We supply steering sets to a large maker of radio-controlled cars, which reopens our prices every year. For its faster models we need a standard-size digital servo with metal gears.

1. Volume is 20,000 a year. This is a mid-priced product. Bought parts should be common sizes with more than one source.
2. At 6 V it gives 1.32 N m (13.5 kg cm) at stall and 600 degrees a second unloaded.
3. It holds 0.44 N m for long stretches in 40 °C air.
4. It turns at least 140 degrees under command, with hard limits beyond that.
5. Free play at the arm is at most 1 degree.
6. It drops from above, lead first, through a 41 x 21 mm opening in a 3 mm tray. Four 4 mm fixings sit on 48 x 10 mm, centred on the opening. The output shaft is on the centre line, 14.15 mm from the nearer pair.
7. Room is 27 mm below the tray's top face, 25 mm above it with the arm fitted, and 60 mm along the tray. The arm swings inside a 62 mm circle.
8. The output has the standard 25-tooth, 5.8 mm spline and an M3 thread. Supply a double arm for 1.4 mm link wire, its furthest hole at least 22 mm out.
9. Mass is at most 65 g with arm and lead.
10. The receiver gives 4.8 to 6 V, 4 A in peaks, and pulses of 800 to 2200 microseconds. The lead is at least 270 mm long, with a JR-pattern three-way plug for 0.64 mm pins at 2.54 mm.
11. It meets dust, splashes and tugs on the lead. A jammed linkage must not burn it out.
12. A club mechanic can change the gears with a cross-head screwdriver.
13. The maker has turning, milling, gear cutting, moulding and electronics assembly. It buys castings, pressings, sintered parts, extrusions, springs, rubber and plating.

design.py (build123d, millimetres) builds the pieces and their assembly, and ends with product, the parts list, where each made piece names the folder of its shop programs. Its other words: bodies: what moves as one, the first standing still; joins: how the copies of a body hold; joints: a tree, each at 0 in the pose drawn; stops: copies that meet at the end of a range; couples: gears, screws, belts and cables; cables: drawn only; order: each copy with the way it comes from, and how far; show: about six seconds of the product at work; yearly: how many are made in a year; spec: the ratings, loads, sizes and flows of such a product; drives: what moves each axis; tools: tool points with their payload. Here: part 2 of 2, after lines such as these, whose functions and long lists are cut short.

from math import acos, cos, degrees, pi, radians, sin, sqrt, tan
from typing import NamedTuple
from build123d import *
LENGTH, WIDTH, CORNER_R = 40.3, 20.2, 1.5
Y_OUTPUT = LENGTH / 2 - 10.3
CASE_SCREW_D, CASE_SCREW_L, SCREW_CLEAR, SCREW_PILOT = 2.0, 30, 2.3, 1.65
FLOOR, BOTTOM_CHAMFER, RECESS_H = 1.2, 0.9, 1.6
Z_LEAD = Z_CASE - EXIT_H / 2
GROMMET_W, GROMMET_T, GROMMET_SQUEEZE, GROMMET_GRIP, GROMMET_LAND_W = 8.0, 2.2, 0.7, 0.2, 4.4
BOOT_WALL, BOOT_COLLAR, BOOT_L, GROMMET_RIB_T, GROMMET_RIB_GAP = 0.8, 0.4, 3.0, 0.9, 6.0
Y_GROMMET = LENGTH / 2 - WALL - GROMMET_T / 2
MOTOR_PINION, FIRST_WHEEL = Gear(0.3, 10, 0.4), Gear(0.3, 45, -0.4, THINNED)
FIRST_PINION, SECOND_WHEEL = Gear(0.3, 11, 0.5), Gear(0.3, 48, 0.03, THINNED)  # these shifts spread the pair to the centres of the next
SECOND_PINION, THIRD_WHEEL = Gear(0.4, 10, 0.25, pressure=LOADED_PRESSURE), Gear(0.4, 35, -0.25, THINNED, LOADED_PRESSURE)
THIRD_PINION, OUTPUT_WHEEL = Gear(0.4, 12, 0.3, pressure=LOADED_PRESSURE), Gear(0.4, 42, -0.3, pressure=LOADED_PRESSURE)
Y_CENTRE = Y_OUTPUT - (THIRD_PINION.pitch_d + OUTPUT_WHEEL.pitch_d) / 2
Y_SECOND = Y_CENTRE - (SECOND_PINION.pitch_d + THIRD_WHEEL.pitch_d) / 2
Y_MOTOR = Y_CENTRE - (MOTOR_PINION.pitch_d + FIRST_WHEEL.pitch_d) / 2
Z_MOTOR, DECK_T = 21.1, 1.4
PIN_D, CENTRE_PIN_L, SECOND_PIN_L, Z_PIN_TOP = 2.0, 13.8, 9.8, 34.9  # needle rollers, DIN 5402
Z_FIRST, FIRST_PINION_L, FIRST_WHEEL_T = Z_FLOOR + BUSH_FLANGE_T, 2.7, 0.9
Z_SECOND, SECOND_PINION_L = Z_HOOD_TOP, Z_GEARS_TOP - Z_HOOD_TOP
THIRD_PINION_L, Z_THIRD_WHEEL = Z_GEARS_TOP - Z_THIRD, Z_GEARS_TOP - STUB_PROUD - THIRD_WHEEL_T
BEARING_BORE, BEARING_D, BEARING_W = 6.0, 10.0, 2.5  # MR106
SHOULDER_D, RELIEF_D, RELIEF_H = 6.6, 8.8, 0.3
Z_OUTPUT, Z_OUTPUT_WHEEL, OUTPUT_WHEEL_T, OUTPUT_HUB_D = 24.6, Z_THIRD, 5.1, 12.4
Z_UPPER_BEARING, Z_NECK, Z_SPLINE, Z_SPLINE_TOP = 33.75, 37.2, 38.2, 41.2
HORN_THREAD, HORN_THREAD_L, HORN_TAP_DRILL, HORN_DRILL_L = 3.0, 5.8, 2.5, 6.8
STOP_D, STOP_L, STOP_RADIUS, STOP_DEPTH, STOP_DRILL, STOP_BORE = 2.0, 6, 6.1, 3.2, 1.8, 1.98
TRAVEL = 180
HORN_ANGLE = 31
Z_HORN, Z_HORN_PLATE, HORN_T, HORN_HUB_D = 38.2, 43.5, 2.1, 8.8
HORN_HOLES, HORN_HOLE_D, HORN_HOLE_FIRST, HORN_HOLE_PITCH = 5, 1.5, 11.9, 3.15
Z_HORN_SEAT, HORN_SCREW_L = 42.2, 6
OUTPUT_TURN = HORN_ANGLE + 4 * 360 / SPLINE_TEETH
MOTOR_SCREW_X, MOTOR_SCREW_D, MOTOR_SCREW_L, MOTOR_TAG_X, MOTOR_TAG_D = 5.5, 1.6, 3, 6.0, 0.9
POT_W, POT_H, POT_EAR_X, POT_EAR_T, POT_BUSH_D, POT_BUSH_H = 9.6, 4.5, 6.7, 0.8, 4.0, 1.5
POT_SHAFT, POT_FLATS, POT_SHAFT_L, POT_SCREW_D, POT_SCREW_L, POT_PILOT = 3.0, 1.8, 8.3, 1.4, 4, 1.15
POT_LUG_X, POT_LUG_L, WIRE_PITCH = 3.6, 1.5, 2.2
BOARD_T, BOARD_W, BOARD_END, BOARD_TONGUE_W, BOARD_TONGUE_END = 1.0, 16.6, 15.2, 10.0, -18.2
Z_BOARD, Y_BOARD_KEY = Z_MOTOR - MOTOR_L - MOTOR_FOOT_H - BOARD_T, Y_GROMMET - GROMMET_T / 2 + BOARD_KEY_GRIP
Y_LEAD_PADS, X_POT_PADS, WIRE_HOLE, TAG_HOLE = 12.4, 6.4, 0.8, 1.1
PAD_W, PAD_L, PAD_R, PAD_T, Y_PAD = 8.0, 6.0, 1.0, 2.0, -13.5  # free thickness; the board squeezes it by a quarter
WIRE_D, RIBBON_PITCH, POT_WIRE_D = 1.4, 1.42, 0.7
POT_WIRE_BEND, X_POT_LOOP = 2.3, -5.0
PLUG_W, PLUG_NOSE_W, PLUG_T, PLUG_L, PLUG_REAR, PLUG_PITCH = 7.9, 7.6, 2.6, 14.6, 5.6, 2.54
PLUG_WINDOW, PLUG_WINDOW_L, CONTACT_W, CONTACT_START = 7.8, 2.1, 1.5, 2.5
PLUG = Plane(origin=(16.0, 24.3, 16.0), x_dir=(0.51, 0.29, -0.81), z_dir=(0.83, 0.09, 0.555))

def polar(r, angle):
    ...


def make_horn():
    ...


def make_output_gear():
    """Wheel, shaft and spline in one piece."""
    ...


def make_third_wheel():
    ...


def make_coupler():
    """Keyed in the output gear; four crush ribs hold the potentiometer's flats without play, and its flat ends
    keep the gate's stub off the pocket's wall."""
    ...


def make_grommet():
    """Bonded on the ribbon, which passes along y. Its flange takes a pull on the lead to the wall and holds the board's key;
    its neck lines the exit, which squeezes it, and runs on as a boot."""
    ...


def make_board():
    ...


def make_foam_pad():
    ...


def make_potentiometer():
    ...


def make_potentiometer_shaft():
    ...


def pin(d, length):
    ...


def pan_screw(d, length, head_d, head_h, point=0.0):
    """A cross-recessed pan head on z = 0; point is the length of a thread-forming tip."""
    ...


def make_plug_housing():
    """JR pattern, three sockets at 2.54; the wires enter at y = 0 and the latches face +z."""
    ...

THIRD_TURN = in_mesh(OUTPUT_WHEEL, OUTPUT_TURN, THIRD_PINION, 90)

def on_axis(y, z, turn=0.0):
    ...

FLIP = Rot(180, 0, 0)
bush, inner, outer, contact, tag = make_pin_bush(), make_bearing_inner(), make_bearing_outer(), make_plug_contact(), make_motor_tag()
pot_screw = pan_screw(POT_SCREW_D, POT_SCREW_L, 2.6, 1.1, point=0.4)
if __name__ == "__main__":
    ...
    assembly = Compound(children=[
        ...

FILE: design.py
        on_axis(Y_CENTRE, Z_THIRD_WHEEL, THIRD_TURN) * make_third_wheel(),  # Third wheel-1
        on_axis(Y_OUTPUT, Z_OUTPUT, OUTPUT_TURN) * make_output_gear(),  # Output gear-1
        on_axis(Y_OUTPUT, Z_OUTPUT_WHEEL + OUTPUT_WHEEL_T - STOP_DEPTH, OUTPUT_TURN) * Pos(STOP_RADIUS, 0) * pin(STOP_D, STOP_L),  # Stop pin-1
        on_axis(Y_OUTPUT, Z_OUTPUT + BEARING_W + RELIEF_H, OUTPUT_TURN) * make_coupler(),  # Coupler-1
        *[on_axis(Y_OUTPUT, z) * inner for z in (Z_OUTPUT, Z_UPPER_BEARING)],  # Bearing inner ring
        *[on_axis(Y_OUTPUT, z) * outer for z in (Z_OUTPUT, Z_UPPER_BEARING)],  # Bearing outer ring
        on_axis(Y_OUTPUT, Z_MOTOR) * make_potentiometer(),  # Potentiometer-1
        on_axis(Y_OUTPUT, Z_MOTOR, OUTPUT_TURN) * make_potentiometer_shaft(),  # Potentiometer shaft-1
        *[Pos(x, Y_OUTPUT, Z_MOTOR - POT_EAR_T) * FLIP * pot_screw for x in (-POT_EAR_X, POT_EAR_X)],  # Potentiometer screw
        on_axis(0, Z_BOARD) * make_board(),  # Board-1
        on_axis(Y_PAD, FLOOR) * make_foam_pad(),  # Foam pad-1
        on_axis(Y_GROMMET - GROMMET_T / 2, Z_LEAD) * make_grommet(),  # Grommet-1
        on_axis(Y_OUTPUT, Z_HORN, HORN_ANGLE) * make_horn(),  # Horn-1
        on_axis(Y_OUTPUT, Z_HORN_SEAT, HORN_ANGLE + 15) * pan_screw(HORN_THREAD, HORN_SCREW_L, 5.6, 2.4),  # Horn screw-1
        PLUG.location * make_plug_housing(),  # Plug housing-1
        *[PLUG.location * Pos(k * PLUG_PITCH, CONTACT_START) * contact for k in (-1, 0, 1)],  # Plug contact
    ])

# The 300 mm ribbon's way from the exit, twice round the body, to the plug: its middle, and the direction from brown to orange
LEAD_WAY = [
    ((-4.3, 27.5, 7.7), (0.55, 0.51, 0.66)),
    ((-10.9, 26.1, 10.8), (0.29, 0.2, 0.94)),
    ((-15.4, 16.5, 13.0), (0.28, 0.08, 0.96)),
    ((-17.6, 0.4, 14.7), (0.29, 0.06, 0.96)),
    ((-17.7, -9.7, 15.4), (0.29, 0.04, 0.96)),
    ((-14.6, -20.0, 14.5), (0.16, -0.15, 0.98)),
    ((-8.1, -26.7, 11.3), (0.41, -0.15, 0.9)),
    ((0.8, -29.1, 5.7), (0.42, -0.16, 0.89)),
    ((5.6, -26.8, 4.4), (0.29, -0.23, 0.93)),
    ((11.4, -19.6, 5.1), (0.04, -0.16, 0.99)),
    ((16.1, -13.5, 6.1), (-0.08, -0.11, 0.99)),
    ((21.2, -4.2, 7.7), (-0.2, -0.07, 0.98)),
    ((21.3, 4.8, 8.4), (-0.05, -0.09, 0.99)),
    ((18.6, 11.4, 9.0), (0.13, -0.12, 0.99)),
    ((9.5, 21.0, 12.4), (0.25, -0.04, 0.97)),
    ((2.9, 23.7, 13.9), (0.13, 0.02, 0.99)),
    ((-9.3, 20.9, 14.4), (0.01, 0.01, 1.0)),
    ((-17.3, 7.1, 14.2), (0.06, -0.07, 1.0)),
    ((-20.7, -9.0, 13.0), (0.1, -0.18, 0.98)),
    ((-18.4, -18.3, 10.2), (0.02, -0.31, 0.95)),
    ((-14.6, -22.1, 8.7), (-0.18, -0.56, 0.81)),
    ((-9.4, -23.8, 8.4), (-0.18, -0.81, 0.55)),
    ((-3.5, -23.5, 10.3), (0.01, -0.95, 0.3)),
    ((2.8, -22.5, 12.3), (0.08, -0.99, 0.08)),
    ((8.1, -22.5, 11.1), (0.11, -0.99, 0.09)),
    ((14.3, -21.4, 7.0), (0.61, -0.72, 0.34)),
    ((18.1, -17.7, 4.1), (0.84, -0.32, 0.43)),
    ((20.2, -10.5, 3.0), (0.87, -0.1, 0.49)),
    ((19.5, -2.0, 4.6), (0.87, -0.03, 0.49)),
    ((17.7, 4.2, 8.4), (0.7, -0.24, 0.67)),
    ((16.6, 9.0, 11.5), (0.26, -0.43, 0.86)),
    ((15.7, 15.6, 14.7), (-0.26, -0.29, 0.92)),
]


def core(k):
    """The way of one core from its pad to its contact: k is 1 for orange, 0 for red, -1 for brown."""
    stops = [(Vector(k * WIRE_PITCH, Y_LEAD_PADS, Z_BOARD + BOARD_T + 0.3), Vector(0, 1, 0.4))]
    stops += [(Vector(k * RIBBON_PITCH, y, Z_LEAD), Vector(0, 1, 0)) for y in (Y_GROMMET - GROMMET_T / 2, LENGTH / 2 + BOOT_L)]
    middle = [stops[-1][0], *(Vector(p) for p, _ in LEAD_WAY), PLUG.origin]
    for before, here, after, (_, across) in zip(middle, middle[1:], middle[2:], LEAD_WAY):
        way = ((here - before).normalized() + (after - here).normalized()).normalized()
        side = (Vector(across) - way * way.dot(Vector(across))).normalized()
        stops.append((here + side * (k * RIBBON_PITCH), way))
    stops += [(PLUG.from_local_coords((-k * PLUG_PITCH, y, 0)), PLUG.y_dir) for y in (0, CONTACT_START)]
    return [["case", [round(v, 2) for v in p], [round(v, 2) for v in way]] for p, way in stops]


def pot_wire(k):
    """A 32 mm wire, long enough to be soldered with the board lying beside the case; it folds into a loop under the potentiometer."""
    y, r = Y_OUTPUT + k * WIRE_PITCH, POT_WIRE_BEND
    z_lug = Z_MOTOR - POT_H - POT_LUG_L
    down, out, back = [0, 0, -1], [-1, 0, 0], [1, 0, 0]
    stops = [(POT_LUG_X, z_lug, down), (POT_LUG_X - r, z_lug - r, out), (X_POT_LOOP, z_lug - r, out), (X_POT_LOOP - r, z_lug - 2 * r, down),
             (X_POT_LOOP, z_lug - 3 * r, back), (X_POT_PADS - r, z_lug - 3 * r, back), (X_POT_PADS, z_lug - 4 * r, down), (X_POT_PADS, Z_BOARD + BOARD_T, down)]
    return [["case", [x, y, z], way] for x, z, way in stops]


def hinge(name, y, z):
    return {"name": name, "type": "hinge", "on": "case", "moves": name, "at": [0, y, z], "axis": [0, 0, 1]}


def mesh(follows, drive, pinion_gear, wheel, between):
    return {"follows": follows, "drive": drive, "ratio": -wheel.teeth / pinion_gear.teeth, "between": between}


def made(folder, material, finish):
    return {"folder": folder, "material": material, "finish": finish}


def forming_screw(d, length):
    """A thread-forming screw for plastics, with its shank as the thread."""
    return {"bought": f"thread-forming screw for plastics {d} x {length}, cross-recessed pan head", "material": "steel", "finish": "zinc steel",
            "threads": [{"male": True, "d": d, "pitch": -round(0.4 * d, 2), "from": [0, 0, 0], "to": [0, 0, -length]}]}


def above(*copies, travel=20):
    return {"put": list(copies), "from": [0, 0, 1], "travel": travel}


def greased(step, where):
    return {**step, "grease": f"{GREASE}, on {where}"}


def below(*copies, travel=20):
    return {"put": list(copies), "from": [0, 0, -1], "travel": travel}


NYLON, ALLOY, STEEL = "PA6-GF30", "aluminium 7075-T6", "alloy steel 42CrMo4"  # the steel comes hardened and tempered to 30 HRC
BLACK = "#303236 plastic"
GEAR_SKIN = "nickel"
GREASE = "synthetic gear grease with PTFE, NLGI 1"  # 0.3 g in all, for life
MOTOR = "coreless DC motor 17 x 17 with plastic brush cap, shaft 1.5, 6 V, 24100 rpm, 3 A and 7.1 mN m at stall"
POT = "servo potentiometer 5k linear, 220 deg, flatted 3 mm shaft"
BEARING = "ball bearing MR106, 6 x 10 x 2.5"
LEAD_PLUG = "JR servo plug, 3 crimp sockets at 2.54, 3 A"
STOPS = [90 - OUTPUT_TURN - TRAVEL / 2, 90 - OUTPUT_TURN + TRAVEL / 2]
HORN_RADIUS = HORN_HOLE_FIRST + (HORN_HOLES - 1) * HORN_HOLE_PITCH
LINK_X, LINK_Y = polar(HORN_RADIUS, radians(HORN_ANGLE))
LINK, STALL = [LINK_X, Y_OUTPUT + LINK_Y, Z_HORN_PLATE + HORN_T / 2], 1.32

product = {
    "name": "Standard digital servo with coreless motor, 13.5 kg cm",
    "yearly": 20000,
    "pieces": {
        "Gear deck": made("gear_deck", NYLON, BLACK),
        "Middle case": made("middle_case", "aluminium 6063-T6", "#c8323c anodised aluminium"),
        "Bottom cover": made("bottom_cover", NYLON, BLACK),
        "Top cover": made("top_cover", NYLON, BLACK),
        "Horn": made("horn", NYLON, BLACK),
        "Label": made("label", "PET", "#d2323f plastic"),
        "Motor pinion": made("motor_pinion", "brass C360", "brass"),
        "First pinion": made("first_pinion", STEEL, "blackened steel"),
        "Second pinion": made("second_pinion", STEEL, "blackened steel"),
        "Third pinion": made("third_pinion", STEEL, "blackened steel"),
        "First wheel": made("first_wheel", ALLOY, GEAR_SKIN),
        "Second wheel": made("second_wheel", ALLOY, GEAR_SKIN),
        "Third wheel": made("third_wheel", ALLOY, GEAR_SKIN),
        "Output gear": {**made("output_gear", ALLOY, GEAR_SKIN),
                        "threads": [{"male": False, "d": HORN_THREAD, "pitch": 0.5, "from": [0, 0, Z_SPLINE_TOP - Z_OUTPUT], "to": [0, 0, Z_SPLINE_TOP - Z_OUTPUT - HORN_THREAD_L]}]},
        "Pin bush": made("pin_bush", "brass C360", "brass"),
        "Coupler": made("coupler", "acetal (POM)", "white plastic"),
        "Grommet": made("grommet", "rubber NBR", "black rubber"),
        "Foam pad": made("foam_pad", "foam", "dark grey foam"),
        "Board": made("board", "FR4", "green plastic"),
        "Motor": {"bought": MOTOR, "material": "steel, nickel plated", "finish": "nickel", "grams": 17.45,
                  "threads": [{"male": False, "d": MOTOR_SCREW_D, "pitch": 0.35, "from": [x, 0, 0], "to": [x, 0, -2.4]} for x in (-MOTOR_SCREW_X, MOTOR_SCREW_X)]},
        "Motor cap": {"bought": MOTOR, "material": "PBT-GF30", "finish": BLACK, "grams": 0.51},
        "Motor tag": {"bought": MOTOR, "material": "brass, tinned", "finish": "tin", "grams": 0.02},
        "Motor rotor": {"bought": MOTOR, "material": "stainless steel", "finish": "steel", "grams": 0.25},  # its shaft; the coil's mass counts with the can
        "Potentiometer": {"bought": POT, "material": "PBT", "finish": "dark grey plastic", "grams": 1.0},
        "Potentiometer shaft": {"bought": POT, "material": "brass", "finish": "brass", "grams": 0.6},
        "Bearing inner ring": {"bought": BEARING, "material": "bearing steel 100Cr6", "finish": "steel", "grams": 0.22},
        "Bearing outer ring": {"bought": BEARING, "material": "bearing steel 100Cr6", "finish": "steel", "grams": 0.4},  # with the balls and cage
        "Centre pin": {"bought": f"needle roller DIN 5402 2 x {CENTRE_PIN_L}, hardened and ground", "material": "bearing steel 100Cr6", "finish": "steel"},
        "Second pin": {"bought": f"needle roller DIN 5402 2 x {SECOND_PIN_L}, hardened and ground", "material": "bearing steel 100Cr6", "finish": "steel"},
        "Stop pin": {"bought": f"dowel pin ISO 8734 2 m6 x {STOP_L}, hardened and ground", "material": "bearing steel 100Cr6", "finish": "steel"},
        "Case screw": forming_screw(CASE_SCREW_D, CASE_SCREW_L),
        "Potentiometer screw": forming_screw(POT_SCREW_D, POT_SCREW_L),
        "Motor screw": {"bought": f"ISO7045 M1.6x{MOTOR_SCREW_L}"},  # bought with a locking patch on the thread
        "Horn screw": {"bought": f"ISO7045 M3x{HORN_SCREW_L}", "finish": "blackened steel"},  # bought with a locking patch on the thread
        "Plug housing": {"bought": LEAD_PLUG, "material": "PA6", "finish": BLACK, "grams": 0.25},
        "Plug contact": {"bought": LEAD_PLUG, "material": "phosphor bronze", "finish": "gold", "grams": 0.08},
    },
    "bodies": {
        "case": ["Gear deck-1"],
        "output": ["Output gear-1", "Stop pin-1", "Coupler-1", "Potentiometer shaft-1", "Bearing outer ring-1", "Bearing inner ring-2", "Horn-1", "Horn screw-1"],
        "third gear": ["Third pinion-1", "Third wheel-1"],
        "second gear": ["Second pinion-1", "Second wheel-1"],
        "first gear": ["First pinion-1", "First wheel-1"],
        "rotor": ["Motor rotor-1", "Motor pinion-1"],
    },
    "joins": [
        ["Motor pinion-1", "Motor rotor-1", "press"],
        ["First pinion-1", "First wheel-1", "press"],
        ["Second pinion-1", "Second wheel-1", "press"],
        ["Third pinion-1", "Third wheel-1", "press"],
        ["Stop pin-1", "Output gear-1", "press"],
        ["Coupler-1", "Output gear-1", "press"],
        ["Bearing outer ring-1", "Output gear-1", "press"],
        ["Bearing outer ring-2", "Top cover-1", "press"],  # by its outer ring, on crush ribs, down to the shoulder; the shaft slides in afterwards
        ["Horn-1", "Output gear-1", "press"],  # a push fit on the spline
        ["Pin bush-1", "Gear deck-1", "press"],  # the bushes are knurled; the pins only lie in them, trapped between the cover and the motor or deck
        ["Pin bush-2", "Top cover-1", "press"],
        ["Pin bush-3", "Top cover-1", "press"],
        ["Board-1", "Motor tag-1", "solder"],
        ["Board-1", "Motor tag-2", "solder"],
        ["Label-1", "Top cover-1", "glue"],
        ["Foam pad-1", "Bottom cover-1", "glue"],
    ],
    "joints": [
        {**hinge("output", Y_OUTPUT, Z_UPPER_BEARING), "range": STOPS},  # between the hard stops; the controller uses the middle 165 degrees
        hinge("third gear", Y_CENTRE, Z_THIRD_WHEEL),
        hinge("second gear", Y_SECOND, Z_SECOND + SECOND_PINION_L / 2),
        hinge("first gear", Y_CENTRE, Z_FIRST + FIRST_PINION_L / 2),
        hinge("rotor", Y_MOTOR, Z_MOTOR),
    ],
    "stops": [{"joint": "output", "at": end, "between": ["Stop pin-1", "Top cover-1"]} for end in STOPS],
    "couples": [
        mesh("third gear", "output", THIRD_PINION, OUTPUT_WHEEL, ["Third pinion-1", "Output gear-1"]),
        mesh("second gear", "third gear", SECOND_PINION, THIRD_WHEEL, ["Second pinion-1", "Third wheel-1"]),
        mesh("first gear", "second gear", FIRST_PINION, SECOND_WHEEL, ["First pinion-1", "Second wheel-1"]),
        mesh("rotor", "first gear", MOTOR_PINION, FIRST_WHEEL, ["Motor pinion-1", "First wheel-1"]),
    ],
    # 7.1 mN m x 240.5 x 0.78 (0.94 a greased mesh) = 1.33 N m at stall, of which a third can be held for long; 24100 rpm / 240.5 = 600 deg/s
    "drives": [{"joint": "output", "by": ["Motor-1", "Motor rotor-1"], "rated": 0.44, "peak": STALL, "speed": 600, "brake": False}],
    "tools": [{"on": "Horn-1", "at": LINK, "payload_kg": 1.8}],  # lasting load at the outer hole; it stalls at 5.5 kg
    # Rail V+: 4.8 to 6 V from the receiver, 3 A at stall, by the red and brown cores to J1; it feeds the bridge Q1 to Q4, its gate driver U3 and the regulator U2.
    # Rail +3V3: from U2, 5 mA, for the controller U1 and the potentiometer.
    # Motor: between the two halves of the bridge (35 A switches), its tags soldered through the board at M1.
    # Each half is either high or low, with a dead time between: two alike brake the motor, and no state shorts the supply.
    # The controller brakes before it reverses, so the lead carries no more than the stall current.
    # Potentiometer: three wires to the lands RV1, wiper to U1's converter. Control pulse: orange core, through R1 to U1.
    # There is no holding brake, fan, fuse or stop button: the servo stops when its supply is taken away.
    # The lead's three cores are bonded into a ribbon and lie side by side here
    "cables": [
        *[{"d": WIRE_D, "finish": f"{colour} plastic", "through": core(k)} for k, colour in ((1, "#f58220"), (0, "#dc2f26"), (-1, "#6e3426"))],
        *[{"d": POT_WIRE_D, "finish": f"{colour} plastic", "through": pot_wire(k)} for k, colour in ((1, "red"), (0, "white"), (-1, "black"))],
    ],
    "order": [
        {"put": ["Gear deck-1"]},
        above("Pin bush-1"),
        {"group": "motor", "steps": [{"put": ["Motor-1", "Motor rotor-1", "Motor cap-1", "Motor tag-1", "Motor tag-2"]}, above("Motor pinion-1", travel=5)]},
        below("@motor"),
        above("Motor screw-1", "Motor screw-2"),
        below("Potentiometer-1", "Potentiometer shaft-1"),
        below("Potentiometer screw-1", "Potentiometer screw-2"),
        below("Middle case-1", travel=25),
        {"put": ["Plug housing-1", "Plug contact-1", "Plug contact-2", "Plug contact-3"], "from": [1, 0, 0], "travel": 20},  # comes crimped on the lead
        # The grommet is bonded on the lead with cyanoacrylate; lead and potentiometer wires are soldered beside the case, the motor's tags last
        {"group": "board", "steps": [{"put": ["Board-1"]}, {"put": ["Grommet-1"], "from": [0, 1, 0], "travel": 5}]},
        below("@board"),
        greased(above("Centre pin-1", "Second pin-1"), "both pins"),
        {"group": "first gear", "steps": [{"put": ["First wheel-1"]}, above("First pinion-1", travel=5)]},
        greased(above("@first gear"), "bore, hubs and teeth"),
        {"group": "second gear", "steps": [{"put": ["Second wheel-1"]}, above("Second pinion-1", travel=8)]},
        greased(above("@second gear"), "bore, hubs and teeth"),
        {"group": "output gear", "steps": [{"put": ["Output gear-1"]}, above("Stop pin-1"), below("Coupler-1"), below("Bearing outer ring-1", "Bearing inner ring-1")]},
        greased(above("@output gear"), "the teeth"),
        {"group": "third gear", "steps": [{"put": ["Third wheel-1"]}, below("Third pinion-1", travel=8)]},
        greased(above("@third gear"), "bore, hubs and teeth"),
        {"group": "top cover", "steps": [{"put": ["Top cover-1"]}, below("Pin bush-2", "Pin bush-3"), below("Bearing outer ring-2", "Bearing inner ring-2")]},
        above("@top cover", travel=25),  # slides on without force, led by the shaft, then the pins, then the lip
        {"group": "bottom cover", "steps": [{"put": ["Bottom cover-1"]}, above("Foam pad-1")]},
        below("@bottom cover"),
        below("Case screw-1", "Case screw-2", "Case screw-3", "Case screw-4", travel=35),
        above("Label-1"),
        above("Horn-1"),
        above("Horn screw-1"),
    ],
    "show": [
        {"move": {"output": 82}, "seconds": 1.2},
        {"move": {"output": -82}, "seconds": 1.8},
        {"move": {"output": 45}, "seconds": 1.2},
        {"move": {"output": -45}, "seconds": 1.0},
        {"move": {"output": 0}, "seconds": 0.8},
    ],
    "spec": {
        "grams": 57,
        "volts": 6,
        "watts": 18,  # at stall
        "loads": [
            {"joint": "output", "newton_metres": STALL},
            {"on": "Horn-1", "newtons": round(1000 * STALL / HORN_RADIUS), "way": [-LINK_Y, LINK_X, 0], "at": LINK},
        ],
    },
}
